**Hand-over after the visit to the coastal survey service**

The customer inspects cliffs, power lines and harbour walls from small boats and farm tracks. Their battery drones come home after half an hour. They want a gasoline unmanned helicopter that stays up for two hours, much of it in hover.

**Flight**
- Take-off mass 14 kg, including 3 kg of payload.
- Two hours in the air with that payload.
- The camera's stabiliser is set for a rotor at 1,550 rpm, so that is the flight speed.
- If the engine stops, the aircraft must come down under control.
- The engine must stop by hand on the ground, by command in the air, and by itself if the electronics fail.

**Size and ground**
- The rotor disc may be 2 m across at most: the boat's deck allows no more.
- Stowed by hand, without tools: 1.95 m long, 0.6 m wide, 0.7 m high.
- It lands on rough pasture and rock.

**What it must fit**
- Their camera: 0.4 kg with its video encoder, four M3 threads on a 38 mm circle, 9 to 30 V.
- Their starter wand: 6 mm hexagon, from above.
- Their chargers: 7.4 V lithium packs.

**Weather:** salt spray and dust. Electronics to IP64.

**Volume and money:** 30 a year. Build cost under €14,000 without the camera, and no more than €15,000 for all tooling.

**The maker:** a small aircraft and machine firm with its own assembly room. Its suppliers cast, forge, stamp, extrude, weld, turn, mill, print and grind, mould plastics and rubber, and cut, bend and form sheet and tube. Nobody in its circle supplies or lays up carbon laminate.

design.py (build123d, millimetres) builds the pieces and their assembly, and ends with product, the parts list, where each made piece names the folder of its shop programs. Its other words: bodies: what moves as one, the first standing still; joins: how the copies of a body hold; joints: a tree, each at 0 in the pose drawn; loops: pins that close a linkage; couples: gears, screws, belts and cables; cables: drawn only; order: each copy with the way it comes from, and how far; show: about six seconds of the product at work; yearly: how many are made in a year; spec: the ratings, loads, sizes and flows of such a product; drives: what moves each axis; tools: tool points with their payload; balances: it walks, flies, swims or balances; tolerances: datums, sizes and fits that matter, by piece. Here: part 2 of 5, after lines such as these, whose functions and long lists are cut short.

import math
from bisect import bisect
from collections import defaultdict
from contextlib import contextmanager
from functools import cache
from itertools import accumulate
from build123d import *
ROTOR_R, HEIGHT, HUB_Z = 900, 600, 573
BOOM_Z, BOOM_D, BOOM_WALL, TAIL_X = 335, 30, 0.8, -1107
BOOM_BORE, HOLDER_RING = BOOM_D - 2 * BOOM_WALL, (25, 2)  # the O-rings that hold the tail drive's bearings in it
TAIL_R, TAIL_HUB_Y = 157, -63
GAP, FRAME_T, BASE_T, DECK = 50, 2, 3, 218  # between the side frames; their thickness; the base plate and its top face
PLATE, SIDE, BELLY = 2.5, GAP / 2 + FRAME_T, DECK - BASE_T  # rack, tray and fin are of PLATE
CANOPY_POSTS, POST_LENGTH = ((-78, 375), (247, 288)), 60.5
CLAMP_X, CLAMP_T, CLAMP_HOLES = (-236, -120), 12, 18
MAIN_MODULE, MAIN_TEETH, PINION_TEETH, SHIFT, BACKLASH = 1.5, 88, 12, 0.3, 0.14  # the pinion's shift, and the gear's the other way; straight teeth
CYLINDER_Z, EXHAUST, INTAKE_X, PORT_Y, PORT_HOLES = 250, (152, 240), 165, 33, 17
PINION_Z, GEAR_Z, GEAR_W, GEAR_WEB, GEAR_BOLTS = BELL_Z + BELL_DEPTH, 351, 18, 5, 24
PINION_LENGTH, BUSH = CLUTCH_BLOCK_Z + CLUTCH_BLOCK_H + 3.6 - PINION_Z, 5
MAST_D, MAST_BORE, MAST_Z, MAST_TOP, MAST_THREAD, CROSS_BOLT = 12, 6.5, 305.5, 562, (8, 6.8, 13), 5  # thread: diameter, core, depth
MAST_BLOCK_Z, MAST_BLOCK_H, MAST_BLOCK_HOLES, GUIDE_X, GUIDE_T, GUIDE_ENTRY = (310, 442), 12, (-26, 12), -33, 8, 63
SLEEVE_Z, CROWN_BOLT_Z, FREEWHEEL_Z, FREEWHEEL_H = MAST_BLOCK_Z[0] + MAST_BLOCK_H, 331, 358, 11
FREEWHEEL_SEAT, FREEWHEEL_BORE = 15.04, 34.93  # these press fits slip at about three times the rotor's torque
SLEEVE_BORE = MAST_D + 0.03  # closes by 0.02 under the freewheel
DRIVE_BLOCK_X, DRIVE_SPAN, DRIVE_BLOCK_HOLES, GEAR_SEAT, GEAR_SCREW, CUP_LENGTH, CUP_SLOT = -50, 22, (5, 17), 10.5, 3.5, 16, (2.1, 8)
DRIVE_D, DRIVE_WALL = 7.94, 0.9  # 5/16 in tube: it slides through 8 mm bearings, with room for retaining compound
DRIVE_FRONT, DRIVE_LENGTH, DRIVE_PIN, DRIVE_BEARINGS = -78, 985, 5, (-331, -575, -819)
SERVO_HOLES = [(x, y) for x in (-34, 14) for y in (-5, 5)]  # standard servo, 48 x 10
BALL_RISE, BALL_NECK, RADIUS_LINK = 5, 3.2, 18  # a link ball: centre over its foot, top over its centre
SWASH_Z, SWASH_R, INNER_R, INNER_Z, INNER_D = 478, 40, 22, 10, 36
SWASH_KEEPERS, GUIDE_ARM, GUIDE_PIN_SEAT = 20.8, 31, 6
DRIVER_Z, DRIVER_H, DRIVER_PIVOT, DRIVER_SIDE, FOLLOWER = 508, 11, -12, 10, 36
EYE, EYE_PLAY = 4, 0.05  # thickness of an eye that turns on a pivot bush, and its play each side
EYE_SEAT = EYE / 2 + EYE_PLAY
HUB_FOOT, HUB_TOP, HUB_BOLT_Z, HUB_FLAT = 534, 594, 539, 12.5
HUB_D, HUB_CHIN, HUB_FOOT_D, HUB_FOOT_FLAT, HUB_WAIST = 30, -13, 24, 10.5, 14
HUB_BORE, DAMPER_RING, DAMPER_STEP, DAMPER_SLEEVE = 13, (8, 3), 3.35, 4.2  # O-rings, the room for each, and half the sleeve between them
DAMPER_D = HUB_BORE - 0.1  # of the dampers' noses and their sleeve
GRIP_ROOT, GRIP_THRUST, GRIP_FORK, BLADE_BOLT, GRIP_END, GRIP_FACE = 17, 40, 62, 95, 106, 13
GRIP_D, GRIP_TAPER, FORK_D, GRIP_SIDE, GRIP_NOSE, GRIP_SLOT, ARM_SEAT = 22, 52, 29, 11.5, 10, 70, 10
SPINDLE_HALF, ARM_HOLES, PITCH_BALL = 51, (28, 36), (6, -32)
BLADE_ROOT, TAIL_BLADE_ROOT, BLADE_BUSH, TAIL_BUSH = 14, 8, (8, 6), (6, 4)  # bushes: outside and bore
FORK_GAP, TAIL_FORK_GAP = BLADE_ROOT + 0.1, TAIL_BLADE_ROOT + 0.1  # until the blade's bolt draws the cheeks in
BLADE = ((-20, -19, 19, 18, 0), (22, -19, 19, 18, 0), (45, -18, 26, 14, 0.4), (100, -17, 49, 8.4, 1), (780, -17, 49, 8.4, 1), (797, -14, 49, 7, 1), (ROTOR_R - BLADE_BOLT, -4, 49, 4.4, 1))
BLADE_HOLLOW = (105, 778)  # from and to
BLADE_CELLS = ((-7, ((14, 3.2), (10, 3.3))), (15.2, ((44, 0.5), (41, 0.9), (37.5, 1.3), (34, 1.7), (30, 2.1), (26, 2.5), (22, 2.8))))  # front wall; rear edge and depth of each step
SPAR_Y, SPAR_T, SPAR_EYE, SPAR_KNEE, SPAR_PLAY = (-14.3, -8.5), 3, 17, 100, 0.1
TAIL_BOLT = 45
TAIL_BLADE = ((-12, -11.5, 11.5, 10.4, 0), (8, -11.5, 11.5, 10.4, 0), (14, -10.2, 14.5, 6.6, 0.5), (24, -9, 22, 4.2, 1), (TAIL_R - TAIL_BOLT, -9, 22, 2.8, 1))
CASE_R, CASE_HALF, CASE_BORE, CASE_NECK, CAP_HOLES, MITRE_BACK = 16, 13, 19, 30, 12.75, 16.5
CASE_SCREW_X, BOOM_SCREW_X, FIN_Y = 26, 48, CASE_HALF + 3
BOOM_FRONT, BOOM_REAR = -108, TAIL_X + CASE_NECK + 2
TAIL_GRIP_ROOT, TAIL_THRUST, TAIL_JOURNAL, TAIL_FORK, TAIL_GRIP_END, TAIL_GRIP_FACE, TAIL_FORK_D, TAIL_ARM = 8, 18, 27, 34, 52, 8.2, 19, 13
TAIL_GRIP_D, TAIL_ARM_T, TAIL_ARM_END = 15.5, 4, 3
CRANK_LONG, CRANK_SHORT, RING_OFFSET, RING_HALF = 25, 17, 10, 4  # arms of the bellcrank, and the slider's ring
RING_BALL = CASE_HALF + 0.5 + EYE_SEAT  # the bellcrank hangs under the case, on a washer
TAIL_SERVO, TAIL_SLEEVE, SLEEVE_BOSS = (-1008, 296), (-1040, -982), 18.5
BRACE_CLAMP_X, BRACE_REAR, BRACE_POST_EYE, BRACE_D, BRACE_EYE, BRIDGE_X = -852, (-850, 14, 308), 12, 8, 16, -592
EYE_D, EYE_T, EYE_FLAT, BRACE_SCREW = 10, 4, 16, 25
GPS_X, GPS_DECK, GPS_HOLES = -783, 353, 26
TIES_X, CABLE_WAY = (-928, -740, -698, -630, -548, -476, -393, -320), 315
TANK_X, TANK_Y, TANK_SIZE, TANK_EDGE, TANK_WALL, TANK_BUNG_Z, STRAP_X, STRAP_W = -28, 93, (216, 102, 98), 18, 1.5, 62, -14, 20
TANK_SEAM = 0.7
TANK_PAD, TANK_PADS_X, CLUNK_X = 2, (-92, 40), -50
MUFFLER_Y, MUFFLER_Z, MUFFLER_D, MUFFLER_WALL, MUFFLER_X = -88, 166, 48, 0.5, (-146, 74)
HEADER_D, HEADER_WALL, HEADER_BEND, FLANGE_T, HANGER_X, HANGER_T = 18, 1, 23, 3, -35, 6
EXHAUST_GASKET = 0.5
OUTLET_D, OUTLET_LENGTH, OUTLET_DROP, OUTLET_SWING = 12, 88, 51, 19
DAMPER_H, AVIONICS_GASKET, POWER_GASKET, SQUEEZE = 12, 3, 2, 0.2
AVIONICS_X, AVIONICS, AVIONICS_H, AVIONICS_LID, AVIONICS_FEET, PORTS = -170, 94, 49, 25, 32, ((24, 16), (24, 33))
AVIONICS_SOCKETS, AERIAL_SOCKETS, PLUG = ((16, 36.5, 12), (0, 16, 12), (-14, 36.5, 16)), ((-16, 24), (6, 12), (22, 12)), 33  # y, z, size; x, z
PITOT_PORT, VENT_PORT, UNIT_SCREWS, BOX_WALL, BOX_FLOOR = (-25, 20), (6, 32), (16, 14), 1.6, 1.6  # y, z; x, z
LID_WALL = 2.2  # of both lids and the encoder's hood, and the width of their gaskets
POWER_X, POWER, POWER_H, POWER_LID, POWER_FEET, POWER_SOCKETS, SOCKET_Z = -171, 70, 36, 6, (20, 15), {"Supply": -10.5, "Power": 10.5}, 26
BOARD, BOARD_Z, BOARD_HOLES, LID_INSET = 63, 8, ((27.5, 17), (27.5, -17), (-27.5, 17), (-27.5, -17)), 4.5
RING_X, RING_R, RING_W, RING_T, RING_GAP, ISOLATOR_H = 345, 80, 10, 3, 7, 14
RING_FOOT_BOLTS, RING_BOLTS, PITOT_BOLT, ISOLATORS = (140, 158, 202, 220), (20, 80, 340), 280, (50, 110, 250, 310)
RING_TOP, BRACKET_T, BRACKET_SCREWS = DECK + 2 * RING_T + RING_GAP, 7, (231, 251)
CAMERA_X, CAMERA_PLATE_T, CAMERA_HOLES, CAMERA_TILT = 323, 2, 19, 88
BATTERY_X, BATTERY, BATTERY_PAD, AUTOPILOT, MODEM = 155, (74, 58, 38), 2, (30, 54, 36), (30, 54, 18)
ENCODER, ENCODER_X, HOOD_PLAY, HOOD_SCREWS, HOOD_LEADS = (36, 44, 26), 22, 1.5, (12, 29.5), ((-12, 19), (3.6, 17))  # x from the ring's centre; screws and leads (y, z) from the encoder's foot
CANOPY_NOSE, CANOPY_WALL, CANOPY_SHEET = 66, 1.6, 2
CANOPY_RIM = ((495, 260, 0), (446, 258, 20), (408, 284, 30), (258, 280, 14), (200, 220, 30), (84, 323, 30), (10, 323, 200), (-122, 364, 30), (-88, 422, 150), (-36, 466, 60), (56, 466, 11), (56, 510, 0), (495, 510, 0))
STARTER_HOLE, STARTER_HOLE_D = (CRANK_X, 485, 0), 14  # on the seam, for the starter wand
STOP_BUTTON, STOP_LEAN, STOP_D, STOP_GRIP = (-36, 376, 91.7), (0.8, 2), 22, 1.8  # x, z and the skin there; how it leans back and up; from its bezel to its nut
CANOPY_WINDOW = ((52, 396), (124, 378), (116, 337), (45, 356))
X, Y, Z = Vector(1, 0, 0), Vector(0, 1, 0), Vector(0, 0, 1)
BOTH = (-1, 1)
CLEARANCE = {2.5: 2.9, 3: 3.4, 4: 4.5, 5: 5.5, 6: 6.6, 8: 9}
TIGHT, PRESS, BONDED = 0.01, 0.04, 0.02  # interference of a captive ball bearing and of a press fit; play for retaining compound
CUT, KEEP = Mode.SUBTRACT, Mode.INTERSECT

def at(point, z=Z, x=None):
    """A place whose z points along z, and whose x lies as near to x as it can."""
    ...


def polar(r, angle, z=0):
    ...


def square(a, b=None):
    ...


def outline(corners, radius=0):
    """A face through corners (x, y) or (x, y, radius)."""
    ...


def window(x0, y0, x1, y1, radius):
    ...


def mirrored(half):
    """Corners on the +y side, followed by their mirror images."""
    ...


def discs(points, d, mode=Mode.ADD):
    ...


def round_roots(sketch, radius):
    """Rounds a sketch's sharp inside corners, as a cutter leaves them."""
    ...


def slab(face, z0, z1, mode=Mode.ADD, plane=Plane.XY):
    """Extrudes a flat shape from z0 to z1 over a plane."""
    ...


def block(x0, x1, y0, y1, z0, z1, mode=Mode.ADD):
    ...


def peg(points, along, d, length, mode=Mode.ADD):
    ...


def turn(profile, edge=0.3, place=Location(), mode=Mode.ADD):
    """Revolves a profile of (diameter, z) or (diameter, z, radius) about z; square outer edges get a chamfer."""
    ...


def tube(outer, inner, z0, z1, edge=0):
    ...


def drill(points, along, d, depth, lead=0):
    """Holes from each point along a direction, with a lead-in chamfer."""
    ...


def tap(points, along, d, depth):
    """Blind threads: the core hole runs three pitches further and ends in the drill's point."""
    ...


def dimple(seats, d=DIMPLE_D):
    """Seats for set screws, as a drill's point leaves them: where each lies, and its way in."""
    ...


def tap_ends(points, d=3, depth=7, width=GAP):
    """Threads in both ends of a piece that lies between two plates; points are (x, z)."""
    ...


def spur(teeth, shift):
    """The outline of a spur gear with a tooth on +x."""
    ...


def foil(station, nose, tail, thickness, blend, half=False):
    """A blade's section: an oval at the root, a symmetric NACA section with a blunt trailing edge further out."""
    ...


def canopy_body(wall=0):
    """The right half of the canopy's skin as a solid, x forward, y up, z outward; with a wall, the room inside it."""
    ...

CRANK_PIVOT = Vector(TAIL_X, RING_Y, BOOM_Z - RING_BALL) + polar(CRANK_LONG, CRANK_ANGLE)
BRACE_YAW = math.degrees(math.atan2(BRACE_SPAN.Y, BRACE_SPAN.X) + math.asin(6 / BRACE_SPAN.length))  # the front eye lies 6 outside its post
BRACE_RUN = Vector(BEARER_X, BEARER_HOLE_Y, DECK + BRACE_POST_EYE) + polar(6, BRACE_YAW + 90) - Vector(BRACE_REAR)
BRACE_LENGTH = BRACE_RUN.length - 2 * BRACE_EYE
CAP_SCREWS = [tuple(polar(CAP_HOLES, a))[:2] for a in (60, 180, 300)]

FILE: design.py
def make_freewheel_sleeve():
    top = FREEWHEEL_Z + FREEWHEEL_H - SLEEVE_Z
    with BuildPart() as part:
        turn([(SLEEVE_BORE, 0), (14.98, 0), (14.98, top - FREEWHEEL_H), (FREEWHEEL_SEAT, top - FREEWHEEL_H), (FREEWHEEL_SEAT, top), (19, top), (19, top + 2), (SLEEVE_BORE, top + 2)])
        drill([(8, 0, CROWN_BOLT_Z - SLEEVE_Z)], -X, CROSS_BOLT, 16)
    return part.part


def make_gear_hub():
    seat = GEAR_Z + GEAR_W - GEAR_WEB - FREEWHEEL_Z
    with BuildPart() as part:
        turn([(32, -2), (40, -2), (40, seat - 5), (55, seat - 5), (55, seat), (39.97, seat), (39.97, FREEWHEEL_H), (FREEWHEEL_BORE, FREEWHEEL_H), (FREEWHEEL_BORE, 0), (32, 0)])
        drill([polar(GEAR_BOLTS, 60 * k, seat) for k in range(6)], -Z, 3, 5)
    return part.part


def make_main_gear():
    with BuildPart() as part:
        with BuildSketch():
            add(spur(MAIN_TEETH, -SHIFT))
            with PolarLocations(0, 6, 30):
                add(outline([(30, -9, 4), (51, -19, 5), (56, 0, 30), (51, 19, 5), (30, 9, 4)]), mode=CUT)
        extrude(amount=GEAR_W)
        peg([(0, 0, 0)], Z, 115, GEAR_W - GEAR_WEB, CUT)
        drill([(0, 0, GEAR_W)], -Z, 40, GEAR_W)
        drill([polar(GEAR_BOLTS, 60 * k, GEAR_W) for k in range(6)], -Z, CLEARANCE[3], GEAR_WEB)
    return part.part


def make_drive_block():
    """Two 686 bearings of the tail drive's pinion, pressed at the gear and bonded at the cup; z along the shaft."""
    with BuildPart() as part:
        with BuildSketch() as sketch:
            Circle(9.5)
            add(window(-4, -GAP / 2, 4, GAP / 2, 1))
            round_roots(sketch, 5.5)
        extrude(amount=DRIVE_SPAN)
        drill([(0, 0, 0)], Z, 11, DRIVE_SPAN)
        drill([(0, 0, 0)], Z, 13 - TIGHT, 5, 0.4)
        drill([(0, 0, DRIVE_SPAN)], -Z, 13 + BONDED, 5, 0.4)
        tap_ends([(0, z) for z in DRIVE_BLOCK_HOLES])
    return part.part


def cup_shaft_dimples():
    return [((3, 0, GEAR_SEAT - GEAR_SCREW), -X)]


def make_cup_shaft():
    """Carries a bevel gear; its slotted cup takes the drive tube's cross pin."""
    cup = GEAR_SEAT + DRIVE_SPAN + 0.5
    top = cup + CUP_LENGTH
    with BuildPart() as part:
        turn([(0, 0), (6, 0), (6, cup - 0.5), (8, cup - 0.5), (8, cup), (12, cup), (12, top), (8.1, top), (8.1, cup + 4), (0, cup + 4)])
        block(-7, 7, -CUP_SLOT[0] / 2, CUP_SLOT[0] / 2, top - CUP_SLOT[1], top, CUT)
        dimple(cup_shaft_dimples())
    return part.part


def make_drive_tube():
    with BuildPart() as part:
        tube(DRIVE_D, DRIVE_D - 2 * DRIVE_WALL, 0, DRIVE_LENGTH)
        drill([(4, 0, z) for z in (DRIVE_PIN, DRIVE_LENGTH - DRIVE_PIN)], -X, 2, 8)
    return part.part


def make_bearing_holder():
    """Holds a 688 bearing in the boom on an O-ring, which is squeezed 15%."""
    land, groove = BOOM_BORE - 0.4, HOLDER_RING[0]
    with BuildPart() as part:
        turn([(14, 0), (land, 0), (land, 2.2), (groove, 2.2), (groove, 4.8), (land, 4.8), (land, 7), (16 + BONDED, 7), (16 + BONDED, 2), (14, 2)])
    return part.part


# ======== Swashplate and head

def make_swash_outer_ring():
    """Origin at the swashplate's centre. A 6805 bearing lies between its lip and four washers."""
    arm = SWASH_R - BALL_RISE
    with BuildPart() as part:
        with BuildSketch(Plane.XY.offset(-3.5)) as sketch:
            Circle(21.5)
            add(window(-GUIDE_ARM, -3.5, arm, 3.5, 1))
            add(window(-3.5, -arm, 3.5, arm, 1))
            round_roots(sketch, 5)
        extrude(amount=8)
        drill([(0, 0, -3.5)], Z, 34, 8)
        drill([(0, 0, -3.5)], Z, 37 - TIGHT, 7, 0.3)
        drill([polar(SWASH_KEEPERS, 90 * k, -3.5) for k in range(4)], Z, 2.5, 8)
        for way in (X, Y, -Y):
            tap([way * arm], -way, 2.5, 5)
        drill([(-GUIDE_ARM, 0, 0)], X, 3 + BONDED, GUIDE_PIN_SEAT + 1.5)
    return part.part


def make_swash_inner_ring():
    """The 6805 bearing lies between its shoulder and a DIN 471 circlip. The ball's seat is bonded, which leaves the bearing its play."""
    flat = INNER_R - BALL_RISE
    with BuildPart() as part:
        turn([(22 + BONDED, -6.5), (25, -6.5), (25, -4.8), (23.9, -4.8), (23.9, -3.5), (25, -3.5), (25, 3.5), (28.4, 3.5), (28.4, 5.5), (INNER_D, 5.5), (INNER_D, INNER_Z + 4),
              (24, INNER_Z + 4), (24, 6), (21, 6), (21, 3.5), (22 + BONDED, 3.5)])
        block(-flat, flat, -flat, flat, -10, 20, KEEP)
        for way in (X, Y, -Y):
            drill([way * flat + Z * INNER_Z], -way, 2.5, 8)
    return part.part


def make_swash_guide():
    """x across, y up from its screws. The ball on the swashplate's pin runs in a round channel, which it enters at the top."""
    with BuildPart() as part:
        with BuildSketch():
            add(outline([(-12, -5, 2), (12, -5, 2), (12, 6, 4), (6, 14, 6), (6, 73, 5.5), (-6, 73, 5.5), (-6, 14, 6), (-12, 6, 4)]))
            add(window(-1.8, 7, 1.8, GUIDE_ENTRY, 1.7), mode=CUT)
            discs([(-7, 0), (7, 0)], CLEARANCE[3], CUT)
            discs([(0, GUIDE_ENTRY)], 6.6, CUT)
        extrude(amount=GUIDE_T)
        drill([(0, 7, GUIDE_T / 2)], Y, 6.3, GUIDE_ENTRY - 7)
    return part.part


def make_swash_driver():
    with BuildPart() as part:
        slab(outline(mirrored([(11, DRIVER_SIDE, 9), (DRIVER_PIVOT - 5, DRIVER_SIDE, 1.5)])), 0, DRIVER_H)
        drill([(0, 0, DRIVER_H)], -Z, MAST_D, DRIVER_H, 0.4)
        tap_ends([(DRIVER_PIVOT, DRIVER_H / 2)], 2.5, 6, 2 * DRIVER_SIDE)
        drill([(0, -DRIVER_SIDE, DRIVER_H / 2)], Y, 4, DRIVER_SIDE)
    return part.part


def make_follower_arm():
    """A fork, from its two pivots on the driver to the radius link's, along x."""
    inner, yoke = DRIVER_SIDE + EYE_PLAY, FOLLOWER - 10.5
    outer = inner + EYE
    with BuildPart() as part:
        slab(outline([(-4, outer, 1), (-4, inner, 1), (yoke, inner, 3.2), (yoke, -inner, 3.2), (-4, -inner, 1), (-4, -outer, 1), (yoke + 4, -outer, 6),
                      (yoke + 4, EYE_SEAT, 3.2), (FOLLOWER + 4, EYE_SEAT, 1), (FOLLOWER + 4, outer, 4)]), -3.5, 3.5)
        drill([(0, outer, 0)], -Y, 4, 2 * outer)
        tap([(FOLLOWER, EYE_SEAT, 0)], Y, 2.5, 6)
    return part.part


def make_pivot_bush():
    with BuildPart() as part:
        turn([(2.6, 0), (3.97, 0), (3.97, 2 * EYE_SEAT), (6.5, 2 * EYE_SEAT), (6.5, 5), (2.6, 5)], 0.2)
    return part.part


def make_rotor_hub():
    """Origin on the spindle, which lies along x."""
    foot, top, socket = HUB_FOOT - HUB_Z, HUB_TOP - HUB_Z, MAST_TOP - HUB_Z
    with BuildPart() as part:
        turn([(MAST_D, foot), (HUB_FOOT_D, foot), (HUB_FOOT_D, foot + 10), (18, foot + HUB_WAIST), (HUB_FOOT_D, HUB_CHIN - 2), (HUB_FOOT_D, HUB_CHIN),
              (HUB_D, HUB_CHIN), (HUB_D, top), (0, top), (0, socket + 0.5), (MAST_D, socket + 0.5)])
        for side in BOTH:
            block(side * (HUB_FLAT + 3) - 3, side * (HUB_FLAT + 3) + 3, -15, 15, HUB_CHIN, top, CUT)
            block(side * (HUB_FOOT_FLAT + 3) - 3, side * (HUB_FOOT_FLAT + 3) + 3, -15, 15, foot, foot + HUB_WAIST, CUT)
        drill([(HUB_FLAT, 0, 0)], -X, HUB_BORE, 2 * HUB_FLAT)
        drill([(HUB_FOOT_FLAT, 0, HUB_BOLT_Z - HUB_Z)], -X, CROSS_BOLT, 2 * HUB_FOOT_FLAT)
        tap([(0, 0, top)], -Z, 3, 7)
    return part.part


def make_head_cap():
    with BuildPart() as part:
        turn([(CLEARANCE[3], 0), (30, 0), (36, 2), (36, 3.2), (18, HEIGHT - HUB_TOP), (6.5, HEIGHT - HUB_TOP), (6.5, 2.5), (CLEARANCE[3], 2.5)])
    return part.part


def make_spindle():
    with BuildPart() as part:
        tube(7.99, 0, -SPINDLE_HALF, SPINDLE_HALF, 0.3)
        for side in BOTH:
            tap([Z * side * SPINDLE_HALF], -side * Z, 5, 12.5)
    return part.part


def make_damper():
    """A hard damper: its nose bears the rotor's torque and lift between spindle and hub, and shuts in an O-ring, which centres the spindle lengthwise."""
    nose, flange = DAMPER_SLEEVE + DAMPER_STEP - HUB_FLAT, GRIP_ROOT - 1 - HUB_FLAT
    with BuildPart() as part:
        turn([(8, nose), (DAMPER_D, nose), (DAMPER_D, 0.5), (16, 0.5), (16, flange), (8, flange)])
    return part.part


def make_damper_sleeve():
    with BuildPart() as part:
        tube(DAMPER_D, 9, -DAMPER_SLEEVE, DAMPER_SLEEVE, 0.3)
    return part.part


def grip_blank():
    """Seats for a 688 bearing at the root, and for a thrust bearing and a second 688 beyond."""
    seat = 16 - TIGHT
    with BuildPart() as part:
        turn([(seat, GRIP_ROOT), (GRIP_D, GRIP_ROOT), (GRIP_D, GRIP_TAPER), (FORK_D, GRIP_FORK), (FORK_D, GRIP_END), (16.3, GRIP_END), (16.3, SPINDLE_HALF + 1), (seat, SPINDLE_HALF),
              (seat, GRIP_THRUST), (13, GRIP_THRUST), (13, GRIP_ROOT + 5), (seat, GRIP_ROOT + 5)])
    return part.part


def make_main_grip():
    """Along z from the mast; the blade lies in the plane y = 0 and its bolt along y."""
    with BuildPart() as part:
        add(grip_blank())
        slab(window(-15, 0, 15, 120, 0), -GRIP_FACE, GRIP_FACE, KEEP, Plane.XZ)
        slab(outline([(-GRIP_SIDE, 0), (GRIP_SIDE, 0), (GRIP_SIDE, GRIP_END, GRIP_NOSE), (-GRIP_SIDE, GRIP_END, GRIP_NOSE)]), -20, 20, KEEP, Plane.XZ)
        slab(window(-FORK_GAP / 2, GRIP_SLOT, FORK_GAP / 2, 120, 5), -20, 20, CUT, Plane.YZ)
        block(-12, -ARM_SEAT, -12, 12, GRIP_ROOT, GRIP_THRUST + 2, CUT)  # seat of the pitch arm
        drill([(-ARM_SEAT, 0, z) for z in ARM_HOLES], X, 3, 8)
        drill([(0, GRIP_FACE, BLADE_BOLT)], -Y, BLADE_BUSH[1], 2 * GRIP_FACE)
    return part.part


def make_pitch_arm():
    """x along the blade from the mast, y toward the trailing edge."""
    seat, y = PITCH_BALL[0] + BALL_RISE, PITCH_BALL[1]
    with BuildPart() as part:
        slab(outline([(GRIP_THRUST + 1, -ARM_SEAT, 1), (GRIP_ROOT + 1, -ARM_SEAT, 1), (seat, y + 6, 3.5), (seat, y - 4, 1), (seat + 8, y - 4, 3), (23, -15, 3.2), (GRIP_THRUST + 1, -15, 1.5)]), -4, 4)
        drill([(x, -15, 0) for x in ARM_HOLES], Y, CLEARANCE[3], 5)
        tap([(seat, y, 0)], X, 2.5, 4.6)
    return part.part


def root_outline(rows):
    """Trims a blade's root to a round heel, so that it can lag and fold in its grip."""
    heel = -rows[0][1] * 0.8
    return outline([(-heel, -heel, heel - 0.1), (rows[1][0], -heel), (rows[3][0], -30), (ROTOR_R, -30), (ROTOR_R, 70), (rows[3][0], 70), (rows[1][0], heel), (-heel, heel, heel - 0.1)])


def blade(rows, root, bolt, half=False):
    """Origin at the bolt; the span lies along x, the leading edge toward -y."""
    with BuildPart() as part:
        add(Solid.make_loft([foil(*row, half) for row in rows], True))
        slab(root_outline(rows), -root / 2, root / 2, KEEP)
        drill([(0, 0, root / 2)], -Z, bolt, root)
    return part.part


def spar_outline(play=0):
    """From an eye round the blade's bush into the nose, and along it to the tip."""
    r, end, front, rear = SPAR_EYE / 2 + play, BLADE_HOLLOW[1] + play, SPAR_Y[0] - play, SPAR_Y[1] + play
    return outline([(-r, -r, r - 0.6), (SPAR_KNEE, front, 200), (end, front, 2.7 + play), (end, rear, 2.7 + play), (SPAR_KNEE, rear, 200), (28, play - 1, 40), (6, r, 12), (-r, r, r - 0.6)])


def blade_cells():
    """The spar's bed and the two hollows behind it, with a web between them: outline, top and floor of each step."""
    steps = [(window(BLADE_HOLLOW[0], wall, BLADE_HOLLOW[1], edge, 3), top, depth) for wall, rows in BLADE_CELLS for (_, top), (edge, depth) in zip([(0, 0), *rows], rows)]
    return [(spar_outline(SPAR_PLAY), 0, SPAR_T / 2 + 0.05), *steps]


def make_blade_spar():
    """Brings the blade's centre of mass forward to 29% of the chord, carries its pull to the bolt, and keys the two shells to each other."""
    with BuildPart() as part:
        slab(spar_outline(), -SPAR_T / 2, SPAR_T / 2)
        drill([(0, 0, SPAR_T / 2)], -Z, BLADE_BUSH[0] + 0.1, SPAR_T)
    return part.part


def root_bush(size, root):
    with BuildPart() as part:
        tube(*size, 0.1 - root / 2, root / 2 - 0.1, 0.2)
    return part.part


def make_blade_bush():
    return root_bush(BLADE_BUSH, BLADE_ROOT)


def make_tail_blade_bush():
    return root_bush(TAIL_BUSH, TAIL_BLADE_ROOT)


def make_blade_upper():
    with BuildPart() as part:
        add(blade(BLADE, BLADE_ROOT, BLADE_BUSH[0] + 0.1, half=True))
        for face, _, depth in blade_cells():
            slab(face, 0, depth, CUT)
    return part.part


def make_blade_lower():
    with BuildPart() as part:
        add(mirror(make_blade_upper(), Plane.XY, mode=Mode.PRIVATE))
    return part.part


def make_tail_blade():
    return blade(TAIL_BLADE, TAIL_BLADE_ROOT, TAIL_BUSH[0] + 0.1)


# ======== Boom and tail

def make_boom_clamp():
    """z along the boom, x up; the slit lies on the left."""
    with BuildPart() as part:
        with BuildSketch():
            add(window(-22, -GAP / 2, 22, GAP / 2, 1.5))
            add(window(-9, -GAP, 9, -19, 3.5), mode=CUT)
        extrude(amount=CLAMP_T)
        drill([(0, 0, CLAMP_T)], -Z, BOOM_D, CLAMP_T, 0.5)
        block(-1.5, 1.5, 0, GAP, 0, CLAMP_T, CUT)
        drill([(22, 20.5, CLAMP_T / 2)], -X, CLEARANCE[3], 21)
        tap([(-1.5, 20.5, CLAMP_T / 2)], -X, 3, 7.5)
        for x in (-CLAMP_HOLES, CLAMP_HOLES):
            tap([(x, -GAP / 2, CLAMP_T / 2)], Y, 3, 7)
        tap([(-CLAMP_HOLES, GAP / 2, CLAMP_T / 2)], -Y, 3, 7)
    return part.part


def make_boom():
    """From its rear end along z."""
    with BuildPart() as part:
        tube(BOOM_D, BOOM_BORE, 0, BOOM_FRONT - BOOM_REAR)
        drill([(BOOM_D / 2, 0, TAIL_X + BOOM_SCREW_X - BOOM_REAR)], -X, 3.2, BOOM_D)
        drill([(BOOM_D / 2, 0, sum(TAIL_SLEEVE) / 2 - BOOM_REAR)], -X, 2.3, BOOM_D / 2)  # locates the tail servo mount
    return part.part


def collar(x0, x1, screws):
    """A slit collar round the boom (along x), with ears on the left for upright M3 screws."""
    peg([(x0, 0, 0)], X, BOOM_D + 5, x1 - x0)
    for x in screws:
        slab(window(x - 5, 10, x + 5, 26, 2), -4, 4)


def open_collar(x0, x1, screws):
    peg([(x0 - 60, 0, 0)], X, BOOM_D, x1 - x0 + 120, CUT)
    for x, way in ((x0, X), (x1, -X)):
        drill([(x, 0, 0)], way, BOOM_D, 2, 0.8)
    block(x0, x1, 0, 27, -0.6, 0.6, CUT)
    drill([(x, 21.5, 4) for x in screws], -Z, CLEARANCE[3], 8)


def make_brace_clamp():
    x, y, z = BRACE_REAR[0] - BRACE_CLAMP_X, BRACE_REAR[1], BRACE_REAR[2] - BOOM_Z
    with BuildPart() as part:
        collar(-24, 14, [-5])
        lean = math.tan(math.radians(BRACE_YAW))
        cheek = y - 2 / math.cos(math.radians(BRACE_YAW))
        slab(outline(mirrored([(x + 8, cheek + 8 * lean), (x - 26, cheek - 26 * lean)]), 1.5), z - 7, -12)
        open_collar(-24, 14, [-5])
        drill([(-40, -1.7, CABLE_WAY - BOOM_Z)], X, 3.5, 70)  # the tail servo's lead
        for side in BOTH:
            out = polar(1, side * (90 + BRACE_YAW))
            drill([Vector(x, side * y, z) - out * 2], -out, 4, 7)  # M3 insert
    return part.part


def make_brace():
    with BuildPart() as part:
        tube(BRACE_D, BRACE_D - 2, 0, BRACE_LENGTH)
        drill([(BRACE_D / 2, 0, z) for z in (BRACE_SCREW - BRACE_EYE, BRACE_LENGTH + BRACE_EYE - BRACE_SCREW)], -X, CLEARANCE[2.5], BRACE_D / 2)
    return part.part


def make_brace_end():
    """Origin in the eye, whose bolt lies along x; the plug is bonded and screwed into the brace."""
    with BuildPart() as part:
        turn([(0, -EYE_D / 2), (EYE_D, -EYE_D / 2), (EYE_D, BRACE_EYE), (BRACE_D - 2.06, BRACE_EYE), (BRACE_D - 2.06, BRACE_EYE + 14), (0, BRACE_EYE + 14)], 0.5)
        for side in BOTH:
            block(side * (EYE_T / 2 + 2) - 2, side * (EYE_T / 2 + 2) + 2, -6, 6, -EYE_D / 2, EYE_FLAT - EYE_D / 2, CUT)
        drill([(EYE_T / 2, 0, 0)], -X, CLEARANCE[3], EYE_T)
        drill([(BRACE_D / 2, 0, BRACE_SCREW)], -X, 2.5, BRACE_D)
    return part.part


def make_brace_post():
    with BuildPart() as part:
        slab(window(-7, -4, 7, 4, 1.5), 0, 16)
        tap([(0, 0, 0)], Z, 3, 7)
        drill([(0, 4, BRACE_POST_EYE)], -Y, 3, 8)
    return part.part


def make_brace_bridge():
    """Ties the two braces together; origin between them, x along their middle line."""
    half = BRACE_REAR[1] + BRACE_RUN.Y * (BRIDGE_X - BRACE_REAR[0]) / BRACE_RUN.X
    with BuildPart() as part:
        block(-4, 4, -half, half, 1, 5)
        for side in BOTH:
            way = Vector(math.hypot(BRACE_RUN.X, BRACE_RUN.Z), side * BRACE_RUN.Y, 0).normalized()
            peg([Y * side * half - way * 9], way, BRACE_D + 4, 18)
            peg([Y * side * half - way * 10], way, BRACE_D + 0.1, 20, CUT)
        block(-20, 20, -100, 100, -10, 0, CUT)
    return part.part


def make_gps_saddle():
    top = GPS_DECK - BOOM_Z
    with BuildPart() as part:
        collar(-18, 18, [0])
        with BuildSketch(Plane.XY.offset(top - 3)):
            Rectangle(34, 34)
            for angle in (45, 135):
                SlotCenterToCenter(GPS_HOLES * math.sqrt(8), 13, rotation=angle)
            discs(square(GPS_HOLES), CLEARANCE[3], CUT)
        extrude(amount=3)
        open_collar(-18, 18, [0])
    return part.part


def make_gps_plate():
    with BuildPart() as part:
        with BuildSketch():
            RectangleRounded(2 * GPS_HOLES + 14, 2 * GPS_HOLES + 14, 7)
            discs([*square(GPS_HOLES), (-15, 0), (15, 0)], CLEARANCE[3], CUT)
        extrude(amount=2)
    return part.part


def make_tail_servo_mount():
    """Clamps the boom, on which a screw locates it; carries the tail servo. Origin on the boom, over the servo's shaft."""
    x0, x1 = (x - TAIL_SERVO[0] for x in TAIL_SLEEVE)
    z, boss = TAIL_SERVO[1] - BOOM_Z, ((x0 + x1) / 2, 0, SLEEVE_BOSS)
    with BuildPart() as part:
        collar(x0, x1, [x0 + 10, x1 - 10])
        with BuildSketch(Plane.XZ):
            add(outline([(-39, z - 14, 3), (19, z - 14, 3), (x1, -14), (x0, -14), (-39, -22, 3)]))
            with Locations((0, z)):
                add(window(-30.3, -10.3, 10.3, 10.3, 1), mode=CUT)
                discs(SERVO_HOLES, CLEARANCE[3], CUT)
        extrude(amount=-4.5)
        peg([boss], -Z, 8, 5)
        open_collar(x0, x1, [x0 + 10, x1 - 10])
        drill([boss], -Z, 3, 5)
    return part.part

def make_tail_case():
    """z along the tail shaft, x toward the boom. Its arm carries the bellcrank."""
    pivot = Vector(CRANK_PIVOT.X - TAIL_X, -CASE_HALF, -CRANK_PIVOT.Y)
    with BuildPart() as part:
        with BuildSketch(Plane.XY.offset(-CASE_HALF)) as sketch:
            Circle(CASE_R)
            add(window(0, -CASE_HALF, CASE_NECK, CASE_HALF, 1.5))
            round_roots(sketch, 8)
        extrude(amount=2 * CASE_HALF)
        slab(window(CASE_NECK - 10.5, -CASE_HALF, CASE_NECK, 8 - CASE_HALF, 1.5), CASE_HALF, math.ceil(pivot.Z + 4))
        drill([pivot], Y, 2.5, 8)
        drill([(0, 0, CASE_HALF)], -Z, CASE_BORE, 2 * CASE_HALF, 0.4)
        drill([(CASE_NECK, 0, 0)], -X, CASE_BORE, CASE_NECK, 0.4)
        drill([(CASE_SCREW_X, CASE_HALF, 0)], -Y, CLEARANCE[3], 2 * CASE_HALF)
        for side in BOTH:
            tap([(x, y, side * CASE_HALF) for x, y in CAP_SCREWS], -side * Z, 2.5, 6)
    return part.part


def make_tail_cap():
    """Origin on the case's face; a 686 bearing."""
    seat, bore = MITRE_BACK + 5 - CASE_HALF, 13 - TIGHT
    with BuildPart() as part:
        turn([(bore, -2), (CASE_BORE - 0.02, -2), (CASE_BORE - 0.02, 0), (2 * CASE_R, 0), (2 * CASE_R, FIN_Y - CASE_HALF), (18, FIN_Y - CASE_HALF), (18, seat - 1), (14, seat + 1.5), (9, seat + 1.5), (9, seat), (bore, seat)])
        drill([(x, y, 0) for x, y in CAP_SCREWS], Z, CLEARANCE[2.5], FIN_Y - CASE_HALF)
    return part.part


def make_tail_socket():
    """Joins the case to the boom; two 686 bearings, pressed at the gear and bonded at the cup. Along z from the tail shaft."""
    far, flange, end, spigot = MITRE_BACK + DRIVE_SPAN, BOOM_REAR - TAIL_X, BOOM_SCREW_X + 7, BOOM_BORE - 0.26
    bore, slip = 13 - TIGHT, 13 + BONDED
    with BuildPart() as part:
        turn([(bore, MITRE_BACK), (CASE_BORE - 0.02, MITRE_BACK), (CASE_BORE - 0.02, CASE_NECK), (BOOM_D, CASE_NECK), (BOOM_D, flange), (spigot, flange), (spigot, end), (16, end), (16, far), (slip, far), (slip, far - 5), (9, far - 5), (9, MITRE_BACK + 5), (bore, MITRE_BACK + 5)])
        drill([(BOOM_D / 2, 0, z) for z in (CASE_SCREW_X, BOOM_SCREW_X)], -X, 3, BOOM_D)
    return part.part


def tail_shaft_dimples():
    """For the mitre gear, and for the hub."""
    return [((3, 0, GEAR_SCREW - MITRE_BACK), -X), *[((s * 2.98, 0, -TAIL_HUB_Y), -s * X) for s in BOTH]]


def make_tail_shaft():
    """Along z toward the rotor, from the boom's axis."""
    end = 6.5 - TAIL_HUB_Y
    with BuildPart() as part:
        turn([(0, -MITRE_BACK - 5.5), (6, -MITRE_BACK - 5.5), (6, MITRE_BACK + 5), (5.96, MITRE_BACK + 5), (5.96, end), (0, end)])
        dimple(tail_shaft_dimples())
    return part.part


def make_tail_spacer():
    """Between the mitre gear's toe and the far bearing."""
    with BuildPart() as part:
        tube(8, 6.1, -6, MITRE_BACK, 0.2)
    return part.part


def make_tail_hub():
    """Two journals along z; the tail shaft passes along x."""
    half = [(13, 5), (7.6, 7), (7.6, TAIL_GRIP_ROOT), (5.98, TAIL_GRIP_ROOT), (5.98, TAIL_JOURNAL), (0, TAIL_JOURNAL)]
    with BuildPart() as part:
        turn([*[(d, -z) for d, z in half[::-1]], *half])
        drill([(6.5, 0, 0)], -X, 6, 13)
        drill([(0, 6.5, 0)], -Y, 3, 13)
        for side in BOTH:
            tap([Z * side * TAIL_JOURNAL], -side * Z, 3, 8.5)
    return part.part


def tail_grip_blank():
    """Seats for an MR126 bearing at the root, and for a thrust bearing and a second MR126 beyond. The pitch arm is milled from the disc at the root."""
    seat, shoulder, disc = 12 - TIGHT, TAIL_GRIP_ROOT + 4, 2 * (TAIL_ARM + TAIL_ARM_END + 0.5)
    with BuildPart() as part:
        turn([(seat, TAIL_GRIP_ROOT), (disc, TAIL_GRIP_ROOT), (disc, TAIL_GRIP_ROOT + TAIL_ARM_T), (TAIL_GRIP_D, TAIL_GRIP_ROOT + TAIL_ARM_T), (TAIL_GRIP_D, 28), (TAIL_FORK_D, 31), (TAIL_FORK_D, TAIL_GRIP_END),
              (12.2, TAIL_GRIP_END), (12.2, TAIL_JOURNAL + 1), (seat, TAIL_JOURNAL), (seat, TAIL_THRUST), (9, TAIL_THRUST), (9, shoulder), (seat, shoulder)])
    return part.part


def tail_arm_outline():
    with BuildSketch(mode=Mode.PRIVATE) as sketch:
        Circle(TAIL_GRIP_D / 2 + 0.5)
        with Locations((TAIL_ARM / 2, 0)):
            SlotCenterToCenter(TAIL_ARM, 2 * TAIL_ARM_END)
        round_roots(sketch, 3.5)
    return sketch.face()


def make_tail_grip():
    """Along z from the tail shaft; the blade's bolt lies along y, and the pitch arm along x."""
    with BuildPart() as part:
        add(tail_grip_blank())
        slab(Face.make_rect(50, 50) - tail_arm_outline(), TAIL_GRIP_ROOT, TAIL_GRIP_ROOT + TAIL_ARM_T, CUT)
        for side in BOTH:
            block(-10, 10, side * (TAIL_GRIP_FACE + 2) - 2, side * (TAIL_GRIP_FACE + 2) + 2, TAIL_FORK + 4, TAIL_GRIP_END, CUT)
        slab(window(-TAIL_FORK_GAP / 2, TAIL_FORK, TAIL_FORK_GAP / 2, 70, 1), -20, 20, CUT, Plane.YZ)
        drill([(0, TAIL_GRIP_FACE, TAIL_BOLT)], -Y, TAIL_BUSH[1], 2 * TAIL_GRIP_FACE)
        drill([(TAIL_ARM, 0, TAIL_GRIP_ROOT)], Z, 2.5, TAIL_ARM_T)
    return part.part


def make_slider_sleeve():
    """Origin in the yoke's middle; z toward the rotor. It is long against the ball's offset, so that it can't cock."""
    back, step = -RING_OFFSET - RING_HALF, RING_HALF - RING_OFFSET - 0.2
    with BuildPart() as part:
        turn([(6.03, back - 1.5), (9.2, back - 1.5), (9.2, back), (8, back), (8, step), (7.4 + PRESS, step), (7.4 + PRESS, 5), (6.03, 5)], 0.2)
    return part.part


def make_slider_yoke():
    face = TAIL_GRIP_ROOT - BALL_RISE - EYE_SEAT
    with BuildPart() as part:
        with BuildSketch(Plane.XY.offset(-3.5)) as sketch:
            add(window(face - 7, -6, 7 - face, 6, 1.5))
            with PolarLocations(0, 2):
                add(window(face - 7, 0, face, TAIL_ARM + 3.5, 1))
            round_roots(sketch, 2.2)
        extrude(amount=7)
        peg([(0, 0, RING_HALF - RING_OFFSET)], Z, 9.4, RING_OFFSET - RING_HALF - 3.5)
        drill([(0, 0, 3.5)], -Z, 7.4, RING_OFFSET, 0.3)
        for side in BOTH:
            drill([(side * face, side * TAIL_ARM, 0)], -side * X, 2.5, 7)
    return part.part


def make_slider_ring():
    """Two MR128 bearings with a shoulder between them; its ball hangs toward +x."""
    lug = RING_BALL - 4
    with BuildPart() as part:
        with BuildSketch(Plane.XY.offset(-RING_HALF)) as sketch:
            Circle(7.8)
            add(window(0, -3.5, lug, 3.5, 1))
            round_roots(sketch, 3.2)
        extrude(amount=2 * RING_HALF)
        drill([(0, 0, -RING_HALF)], Z, 11, 2 * RING_HALF)
        for side in BOTH:
            drill([(0, 0, side * RING_HALF)], -side * Z, 12 + BONDED, 3.5, 0.3)
        drill([(lug, 0, 0)], -X, 2.5, lug)
    return part.part


def make_bellcrank():
    """Origin on its pivot; the long arm's cup takes the slider's ball."""
    with BuildPart() as part:
        slab(outline([(4.5, -4.5, 4.4), (4.5, CRANK_SHORT + 4, 3.9), (-3.5, CRANK_SHORT + 4, 3.9), (-5, 5, 6), (-CRANK_LONG - 4.5, 4.5, 4.2), (-CRANK_LONG - 4.5, -4.2, 4.2),
                      (3 - CRANK_LONG, -4.2, 5), (7 - CRANK_LONG, -2.5, 6), (-8, -2.5, 6), (-3, -4.5, 5)]), -EYE / 2, EYE / 2)
        drill([(0, 0, 2)], -Z, 4, 4)
        drill([(-CRANK_LONG, 0, 2)], -Z, 5.1, 4)
        drill([(0, CRANK_SHORT, 2)], -Z, 2.5, 4)
    return part.part


# ======== Fuel and exhaust

def tank_body(wall=0):
    length, width, height = TANK_SIZE
    x, top, r, rear = length / 2 - wall, height - wall, 20 - wall, 34 - wall
    upper, lower, front = (bevelled - (2 - math.sqrt(2)) * wall for bevelled in (30, 22, 22))
    with BuildPart() as part:
        slab(outline([(x, wall, r), (x, top - front, r), (x - front, top, r), (upper - x, top, rear), (-x, top - upper, rear), (-x, wall + lower, rear), (lower - x, wall, rear)]), wall - width / 2, width / 2 - wall, plane=Plane.XZ)
        fillet(part.faces().filter_by(Axis.Y).edges(), TANK_EDGE - wall)
    return part.part


def tank_skin(wall=0):
    """With a seam across the front, and the bung's boss on it; with a wall, the room inside."""
    front, half = TANK_SIZE[0] / 2, TANK_SIZE[1] / 2 - TANK_EDGE
    with BuildPart() as part:
        add(tank_body(wall))
        if not wall:
            slab(outline([(front + x, TANK_BUNG_Z + z) for x, z in mirrored([(-1, 1.8), (TANK_SEAM, 0.6)])]), -half, half, plane=Plane.XZ)
        turn([(0, -6), (36 - 2 * wall, -6), (27 - wall, TANK_SEAM), (0, TANK_SEAM)], 0, at((front - wall, 0, TANK_BUNG_Z), X))
    return part.part


def make_fuel_tank():
    """1.8 litres."""
    with BuildPart() as part:
        add(tank_skin())
        add(tank_skin(TANK_WALL), mode=CUT)
        drill([(TANK_SIZE[0] / 2 + TANK_SEAM, 0, TANK_BUNG_Z)], -X, 18, 6)
    return part.part


def make_tank_pad():
    with BuildPart() as part:  # two under each tank leave an air gap
        with BuildSketch():
            RectangleRounded(12, TANK_SIZE[1] - 2 * TANK_EDGE, 3)
        extrude(amount=TANK_PAD)
    return part.part


def header_path():
    """From the port out to the right, down, and aft into the muffler; origin on the port."""
    out, down, aft = MUFFLER_Y + PORT_Y + EXHAUST_GASKET, MUFFLER_Z - EXHAUST[1], MUFFLER_X[1] + 8 - EXHAUST[0]
    return [(0, 0, 0), (0, out, 0), (0, out, down), (aft, out, down)]


def make_header():
    with BuildPart() as part:
        with BuildLine():
            FilletPolyline(*header_path(), radius=HEADER_BEND)
        with BuildSketch(Plane.XZ):
            Circle(HEADER_D / 2)
            Circle(HEADER_D / 2 - HEADER_WALL, mode=CUT)
        sweep()
    return part.part


def port_plate(bore, thickness):
    with BuildPart() as part:
        with BuildSketch():
            add(outline([(-PORT_HOLES - 7, -5), (0, -15, 14), (PORT_HOLES + 7, -5), (PORT_HOLES + 7, 5), (0, 15, 14), (-PORT_HOLES - 7, 5)], 4))
            Circle(bore / 2, mode=CUT)
            discs([(s * PORT_HOLES, 0) for s in BOTH], CLEARANCE[5], CUT)
        extrude(amount=thickness)
    return part.part


def make_exhaust_flange():
    return port_plate(HEADER_D + 0.2, FLANGE_T)


def make_exhaust_gasket():
    return port_plate(HEADER_D - 2 * HEADER_WALL, EXHAUST_GASKET)


def make_muffler_tube():
    with BuildPart() as part:
        tube(MUFFLER_D, MUFFLER_D - 2 * MUFFLER_WALL, 0, MUFFLER_X[1] - MUFFLER_X[0])
    return part.part


def make_muffler_front():
    w = MUFFLER_WALL
    with BuildPart() as part:
        turn([(MUFFLER_D, 0), (MUFFLER_D, 12, 9), (HEADER_D + 0.2, 12), (HEADER_D + 0.2, 12 - w), (MUFFLER_D - 2 * w, 12 - w, 9 - w), (MUFFLER_D - 2 * w, 0)], 0)
    return part.part


def outlet_way():
    """In the rear dome's coordinates."""
    return polar(math.sin(math.radians(OUTLET_DROP)), 0, math.cos(math.radians(OUTLET_DROP)))


def make_muffler_rear():
    r = MUFFLER_D / 2
    with BuildPart() as part:
        for wall, mode in ((0, Mode.ADD), (MUFFLER_WALL, CUT)):
            turn([(0, 0), (2 * (r - wall), 0), (2 * (r - wall), r - wall, r - 6 - wall), (0, r - wall)], 0, mode=mode)
        drill([outlet_way() * (r + 4)], -outlet_way(), OUTLET_D + 0.2, 8)
    return part.part


def make_muffler_baffle():
    with BuildPart() as part:
        with BuildSketch():
            Circle(MUFFLER_D / 2 - MUFFLER_WALL - 0.05)
            with PolarLocations(14, 8):
                Circle(3, mode=CUT)
        extrude(amount=0.8)
    return part.part


def make_outlet():
    with BuildPart() as part:
        tube(OUTLET_D, OUTLET_D - 1.2, 0, OUTLET_LENGTH)
    return part.part


def make_muffler_hanger():
    """x up, z along the muffler; the slit lies on the outboard side. Its slim stainless neck keeps the heat from the base plate."""
    top, r = BELLY - MUFFLER_Z, MUFFLER_D / 2
    with BuildPart() as part:
        with BuildSketch(Plane.XY.offset(-HANGER_T / 2)) as sketch:
            Circle(r + 1.5)
            add(outline([(0, -2), (top - 11, -2), (top - 9, -10), (top, -10), (top, 10), (top - 9, 10), (top - 11, 2), (0, 2)]))
            add(window(-6.5, 0, 6.5, r + 11, 1.5))
            round_roots(sketch, 3.2)
        extrude(amount=HANGER_T)
        drill([(0, 0, HANGER_T / 2)], -Z, MUFFLER_D, HANGER_T)
        block(-1.5, 1.5, 0, 50, -HANGER_T, HANGER_T, CUT)
        drill([(-6.5, r + 7, 0)], X, CLEARANCE[3], 5)
        drill([(1.5, r + 7, 0)], X, 3, 5)
        tap([(top, s * 6, 0) for s in BOTH], -X, 3, 6)
    return part.part


# ======== Boxes, payload ring and canopy

def box_room(size, wall=BOX_WALL, boss=12):
    """The room in a square box, which leaves a boss for a screw in each corner. The gasket runs inside the screws, as wide as on the walls."""
    a, b = size / 2 - wall, size / 2 - boss
    return outline([(x * c - y * s, x * s + y * c, r) for c, s in ((1, 0), (0, 1), (-1, 0), (0, -1)) for x, y, r in ((a, b - 2, 5.2), (b - 2, a, 5.2))])


def lid(size, height, gasket, edge=0):
    screws, gap = square(size / 2 - LID_INSET), gasket * (1 - SQUEEZE)
    with BuildPart() as part:
        slab(window(-size / 2, -size / 2, size / 2, size / 2, 4), gap, height)
        if edge:
            chamfer(part.edges().group_by(Axis.Z)[-1], edge)
        slab(box_room(size, LID_WALL), 0, height - (2 if edge else 1.5), CUT)
        peg(screws, Z, 5.4, gasket)  # stops that set the gasket's squeeze
        drill(screws, Z, CLEARANCE[3], height)
        drill([(x, y, 4) for x, y in screws], Z, 6.2, height)
    return part.part


def gasket(size, thickness):
    with BuildPart() as part:
        with BuildSketch():
            RectangleRounded(size, size, 4)
            add(box_room(size, LID_WALL), mode=CUT)
            discs(square(size / 2 - LID_INSET), 5.8, CUT)
        extrude(amount=thickness)
    return part.part


def make_avionics_box():
    half = AVIONICS / 2
    with BuildPart() as part:
        slab(window(-half, -half, half, half, 4), 0, AVIONICS_H)
        slab(box_room(AVIONICS), BOX_FLOOR, AVIONICS_H, CUT)
        tap([(x, y, AVIONICS_H) for x, y in square(half - LID_INSET)], -Z, 3, 6)
        drill([*square(AVIONICS_FEET), *square(*UNIT_SCREWS)], Z, CLEARANCE[3], BOX_FLOOR)
        drill([(x, -half, z) for x, z in PORTS], Y, 9.2, BOX_WALL)
        drill([(x, half, z) for x, z in AERIAL_SOCKETS], -Y, 6.5, BOX_WALL)  # SMA bulkheads
        drill([(VENT_PORT[0], half, VENT_PORT[1])], -Y, 6.2, BOX_WALL)  # the barometer breathes here
        for y, z, d in (*AVIONICS_SOCKETS, (*PITOT_PORT, 6)):
            drill([(half, y, z)], -X, d + 0.2, BOX_WALL)  # sockets and the pitot line
    return part.part


def make_avionics_lid():
    return lid(AVIONICS, AVIONICS_LID, AVIONICS_GASKET, 1.5)


def make_avionics_gasket():
    return gasket(AVIONICS, AVIONICS_GASKET)


def make_power_box():
    half = POWER / 2
    ledge, (x, y) = half - BOX_WALL - 1, (v - 4 for v in BOARD_HOLES[0])
    with BuildPart() as part:
        slab(window(-half, -half, half, half, 4), 0, POWER_H)
        slab(box_room(POWER), BOARD_Z, POWER_H, CUT)
        slab(outline(mirrored([(ledge, y, 4.2), (x, y, 3), (x, ledge, 6), (-x, ledge, 6), (-x, y, 3), (-ledge, y, 4.2)])), BOX_FLOOR, BOARD_Z, CUT)  # leaves four lugs for the board
        tap([(x, y, POWER_H) for x, y in square(half - LID_INSET)], -Z, 3, 6)
        tap([(x, y, BOARD_Z) for x, y in BOARD_HOLES], -Z, 2.5, 5.2)
        drill(square(*POWER_FEET), Z, CLEARANCE[3], BOX_FLOOR)
        drill([(half, y, SOCKET_Z) for y in POWER_SOCKETS.values()], -X, 12.2, BOX_WALL)  # M12 sockets
    return part.part


def make_power_lid():
    return lid(POWER, POWER_LID, POWER_GASKET)


def make_power_gasket():
    return gasket(POWER, POWER_GASKET)


def board_corners():
    a, b = BOARD / 2, BOARD / 2 - 10.5
    return [(x * c - y * s, x * s + y * c) for c, s in ((1, 0), (0, 1), (-1, 0), (0, -1)) for x, y in ((a, b), (b, a))]


def make_power_board():
    with BuildPart() as part:
        with BuildSketch():
            add(outline(board_corners()))
            discs(BOARD_HOLES, 2.7, CUT)
        extrude(amount=1.6)
    return part.part


def make_battery_pad():
    with BuildPart() as part:
        with BuildSketch():
            RectangleRounded(BATTERY[0] + 6, BATTERY[1] - 12, 4)
        extrude(amount=BATTERY_PAD)
    return part.part


def make_payload_ring():
    with BuildPart() as part:
        with BuildSketch():
            Circle(RING_R + RING_W / 2)
            Circle(RING_R - RING_W / 2, mode=CUT)
            discs([polar(RING_R, a) for a in (*RING_FOOT_BOLTS, *RING_BOLTS, PITOT_BOLT, *ISOLATORS)], CLEARANCE[3], CUT)
        extrude(amount=RING_T)
    return part.part


def make_ring_bracket():
    """Takes the payload's overhang from the upper ring into the side frames; origin at the ring's centre."""
    with BuildPart() as part:
        with BuildSketch():
            add(outline(mirrored([(-74, 20, 20), (-54, 53, 5), (-63, 59, 5), (-83.5, GAP / 2, 4.2), (-119, GAP / 2, 1.5)])))
            add(window(-113, -14, -81, 14, 5), mode=CUT)
            discs([polar(RING_R, a) for a in RING_FOOT_BOLTS], CLEARANCE[3], CUT)
        extrude(amount=BRACKET_T)
        tap_ends([(x - RING_X, BRACKET_T / 2) for x in BRACKET_SCREWS])
    return part.part


def make_camera_plate():
    with BuildPart() as part:
        with BuildSketch() as sketch:
            Circle(62)
            with Locations(*[Location(polar(RING_R - 15, a), a) for a in ISOLATORS]):
                SlotCenterToCenter(30, 12)
            round_roots(sketch, 8)
            discs([(-18, s * 43) for s in BOTH], 20, CUT)
            discs([(CAMERA_X - RING_X, 0)], 16, CUT)
            discs([*[polar(RING_R, a) for a in ISOLATORS], *[X * (CAMERA_X - RING_X) + polar(CAMERA_HOLES, 45 + 90 * k) for k in range(4)], (ENCODER_X, -12), (ENCODER_X, 12),
                   *[(ENCODER_X + x, y) for x, y in square(*HOOD_SCREWS)]], CLEARANCE[3], CUT)
        extrude(amount=CAMERA_PLATE_T)
    return part.part


def hood_room(wall=0):
    """The room round the video encoder, seen from above; with a wall, the outline of its hood."""
    a, b = (v / 2 + HOOD_PLAY + wall for v in ENCODER[:2])
    return window(-a, -b, a, b, 2 + wall)


def make_encoder_hood():
    """Keeps spray off the video encoder. Its lugs stand on the camera plate, which sets the gasket's squeeze; silicone sealant shuts the leads' holes."""
    (x, y), gap, top = HOOD_SCREWS, POWER_GASKET * (1 - SQUEEZE), ENCODER[2] + HOOD_PLAY
    rear, lugs = -ENCODER[0] / 2 - HOOD_PLAY - LID_WALL, [(i, j, 0) for i, j in square(*HOOD_SCREWS)]
    with BuildPart() as part:
        slab(hood_room(LID_WALL), gap, top + 2)
        for side in BOTH:
            block(side * x - 3, side * x + 3, -y, y, gap, 10)
        peg(lugs, Z, 7, 10)
        slab(hood_room(), 0, top, CUT)
        drill(lugs, Z, 2.3, 9)
        drill([(rear, j, k) for j, k in HOOD_LEADS], X, 4.5, LID_WALL)
    return part.part


def make_encoder_gasket():
    with BuildPart() as part:
        with BuildSketch():
            add(hood_room(LID_WALL))
            add(hood_room(), mode=CUT)
        extrude(amount=POWER_GASKET)
    return part.part


def pitot_line():
    """A point of the pitot tube and its heading, from its holder's bolt."""
    return Vector(0, -11, RING_GAP / 2), X.rotate(Axis.Y, -8)


def make_pitot_holder():
    point, way = pitot_line()
    with BuildPart() as part:
        slab(window(-8, -10, 8, 4, 2), 0, RING_GAP)
        peg([point - way * 10], way, 8, 20)
        peg([point - way * 11], way, 4.2, 22, CUT)
        drill([(0, 0, 0)], Z, CLEARANCE[3], RING_GAP)
    return part.part


def canopy_half(cutout):
    with BuildPart() as part:
        add(canopy_body())
        add(canopy_body(CANOPY_WALL), mode=CUT)
        slab(outline(CANOPY_RIM), 0.08, 120, KEEP)  # leaves room for the solvent cement in the seam
        slab(cutout, 50, 120, CUT)
        drill([(x, z, 120) for x, z in CANOPY_POSTS], -Z, 8, 50)
        drill([STARTER_HOLE], -Y, STARTER_HOLE_D, 20)
    return part.part


def filter_notch():
    """The left cheek ends over the air filter."""
    return outline([(90, 150), (90, CYLINDER_Z + 37), (205, CYLINDER_Z + 37, 25), (250, 262), (250, 150)])


def stop_button_seat():
    """In the right half's coordinates: the point on the skin, and the way out of it."""
    return Vector(STOP_BUTTON), Z.rotate(Axis.Y, -STOP_LEAN[0]).rotate(Axis.X, -STOP_LEAN[1])


def make_canopy_right():
    seat, out = stop_button_seat()
    with BuildPart() as part:
        add(canopy_half(outline(CANOPY_WINDOW, 8)))
        drill([seat + out * 3], -out, STOP_D + 0.5, 10)
    return part.part


def make_canopy_left():
    with BuildPart() as part:
        add(mirror(canopy_half(filter_notch()), Plane.XY, mode=Mode.PRIVATE))
    return part.part


# ======== Bought parts

CAP_HEADS = {2.5: (4.5, 2), 3: (5.5, 2.5), 4: (7, 3), 5: (8.5, 4), 6: (10, 5), 8: (13, 6)}  # ISO 4762: head, key
SHOULDER_SCREWS = {4: (16, 3, 7, 7, 3), 5: (20, 4, 8, 9, 4), 6: (25, 5, 9.5, 10, 4.5)}  # ISO 7379 by shank: its length; thread and its length; head across and high
LOCK_NUTS = {3: (5.5, 2.4, 4), 4: (7, 3.2, 5), 5: (8, 4.7, 6.2)}  # ISO 10511: flats, metal, height
BEARINGS = {"686": (6, 13, 5), "688": (8, 16, 5), "6900": (10, 22, 6), "6901": (12, 24, 6), "6805": (25, 37, 7), "MR126": (6, 12, 4), "MR128": (8, 12, 3.5), "CSK15": (15, 35, FREEWHEEL_H)}
IN_LINE = {"Fuel filter": 28, "Battery connector": 40, "Lead connector": 18, "Stop connector": 22}  # lengths of what hangs in a hose or lead
UNIT_HOLES = [(0, s * UNIT_SCREWS[1]) for s in BOTH]
THRUST_BEARINGS = {"51101": (12, 26, 9), "F8-16M": (8, 16, 5), "F6-12M": (6, 12, 4.5)}


def hexagon(flats, z0, z1, mode=Mode.ADD):
    slab(outline([tuple(polar(flats / math.sqrt(3), 60 * k))[:2] for k in range(6)]), z0, z1, mode)


def make_screw(head, d, length):
    across, key = CAP_HEADS[d]
    shank = [(0, -length), (0.76 * d, -length), (d, 0.12 * d - length)]
    profile, top = {"Cap": ([(d, 0), (across, 0), (across, 0.9 * d), (0.9 * across, d)], d),
                    "Button": ([(d, 0), (1.9 * d, 0), (1.9 * d, 0.08 * d), (1.73 * d, 0.22 * d), (0.8 * d, 0.55 * d)], 0.55 * d),
                    "Countersunk": ([(d, -0.62 * d), (2.24 * d, 0)], 0), "Set": ([(d, 0)], 0)}[head]
    with BuildPart() as part:
        turn([*shank, *profile, (0, top)], 0)
        hexagon(key if head == "Cap" else 0.5 * d if head == "Set" else 0.66 * d, top - 0.42 * d, top, CUT)
    return part.part


def make_shoulder_screw(shank):
    length, d, threaded, across, high = SHOULDER_SCREWS[shank]
    tip = -length - threaded
    with BuildPart() as part:
        turn([(0, tip), (0.76 * d, tip), (d, tip + 0.12 * d), (d, -length), (shank - 0.6, -length), (shank - 0.02, 0.3 - length), (shank - 0.02, 0), (across, 0), (across, high), (0, high)], 0)
        hexagon(shank / 2, 0.4 * high, high, CUT)
    return part.part


def make_tapping_screw():
    with BuildPart() as part:
        turn([(0, -9.5), (0.6, -9.5), (2.9, -7.2), (2.9, 0), (5.5, 0), (5.5, 1.4), (3.6, 2.4), (0, 2.4)], 0)
    return part.part


def make_lock_nut(d):
    flats, metal, height = LOCK_NUTS[d]
    with BuildPart() as part:
        hexagon(flats, 0, metal)
        turn([(0, metal), (0.94 * flats, metal), (0.8 * flats, height), (0, height)], 0)
        drill([(0, 0, 0)], Z, d, height)
    return part.part


def make_panel_nut(d, flats):
    with BuildPart() as part:
        hexagon(flats, 0, 2.5)
        drill([(0, 0, 0)], Z, d, 2.5)
    return part.part


def make_ring(outer, inner, z0, z1):
    """Washers, shims, pins, rods, inserts and magnets."""
    with BuildPart() as part:
        tube(outer, inner, z0, z1)
    return part.part


def make_o_ring(bore, cord):
    with BuildPart() as part:
        Torus((bore + cord) / 2, cord / 2)
    return part.part


def make_e_clip():
    with BuildPart() as part:
        tube(16, 8, 0, 1)
        slab(outline([(0, -3.3), (9, -3.6), (9, 3.6), (0, 3.3)]), 0, 1, CUT)
    return part.part


def make_circlip():
    with BuildPart() as part:
        tube(28.8, 23.9, 0, 1.2)
        block(0, 15, -1, 1, 0, 1.2, CUT)
    return part.part


def make_bush():
    return make_ring(6, 5.02, 0, BUSH)


def make_bearing(size, ring):
    bore, outside, width = BEARINGS[size]
    split, rim = bore + 0.32 * (outside - bore), bore + 0.7 * (outside - bore)
    low, high = width / 2 - 0.3, width / 2 + 0.3
    with BuildPart() as part:
        if ring == "inner":
            turn([(bore, 0), (split, 0), (split, low - 0.03), (split - 0.5, low - 0.03), (split - 0.5, high + 0.03), (split, high + 0.03), (split, width), (bore, width)], 0)
        else:
            turn([(split + 0.4, 0.3), (rim, 0.3), (rim, 0), (outside, 0), (outside, width), (rim, width), (rim, width - 0.3), (split + 0.4, width - 0.3),
                  (split + 0.4, high), (split - 0.44, high), (split - 0.44, low), (split + 0.4, low)], 0)
    return part.part


def make_thrust_bearing(size, ring):
    """The housing washer, with the balls, stands on z = 0; the shaft washer lies over it."""
    bore, outside, width = THRUST_BEARINGS[size]
    with BuildPart() as part:
        if ring == "inner":
            tube(outside - 0.2, bore, 0.7 * width, width, 0.2)
        else:
            tube(outside, bore + 0.2, 0, 0.3 * width, 0.2)
            tube(outside - 1.5, bore + 1.5, 0.3 * width, 0.7 * width - 0.03)
    return part.part


def make_swash_ball():
    with BuildPart() as part:
        Sphere(9)
        block(-9, 9, -9, 9, -6, 6, KEEP)
        drill([(0, 0, -6)], Z, MAST_D + 0.02, 12)
    return part.part


def make_swash_ball_seat():
    with BuildPart() as part:
        tube(22, 0, -3.5, 3.5, 0.3)
        Sphere(9.03, mode=CUT)
    return part.part


def make_link_ball():
    with BuildPart() as part:
        Sphere(3)
        turn([(0, -BALL_RISE), (5, -BALL_RISE), (5, -4.4), (3.4, -3.2), (3.4, BALL_NECK), (0, BALL_NECK)], 0)
        drill([(0, 0, -BALL_RISE)], Z, 2.6, 10)
    return part.part
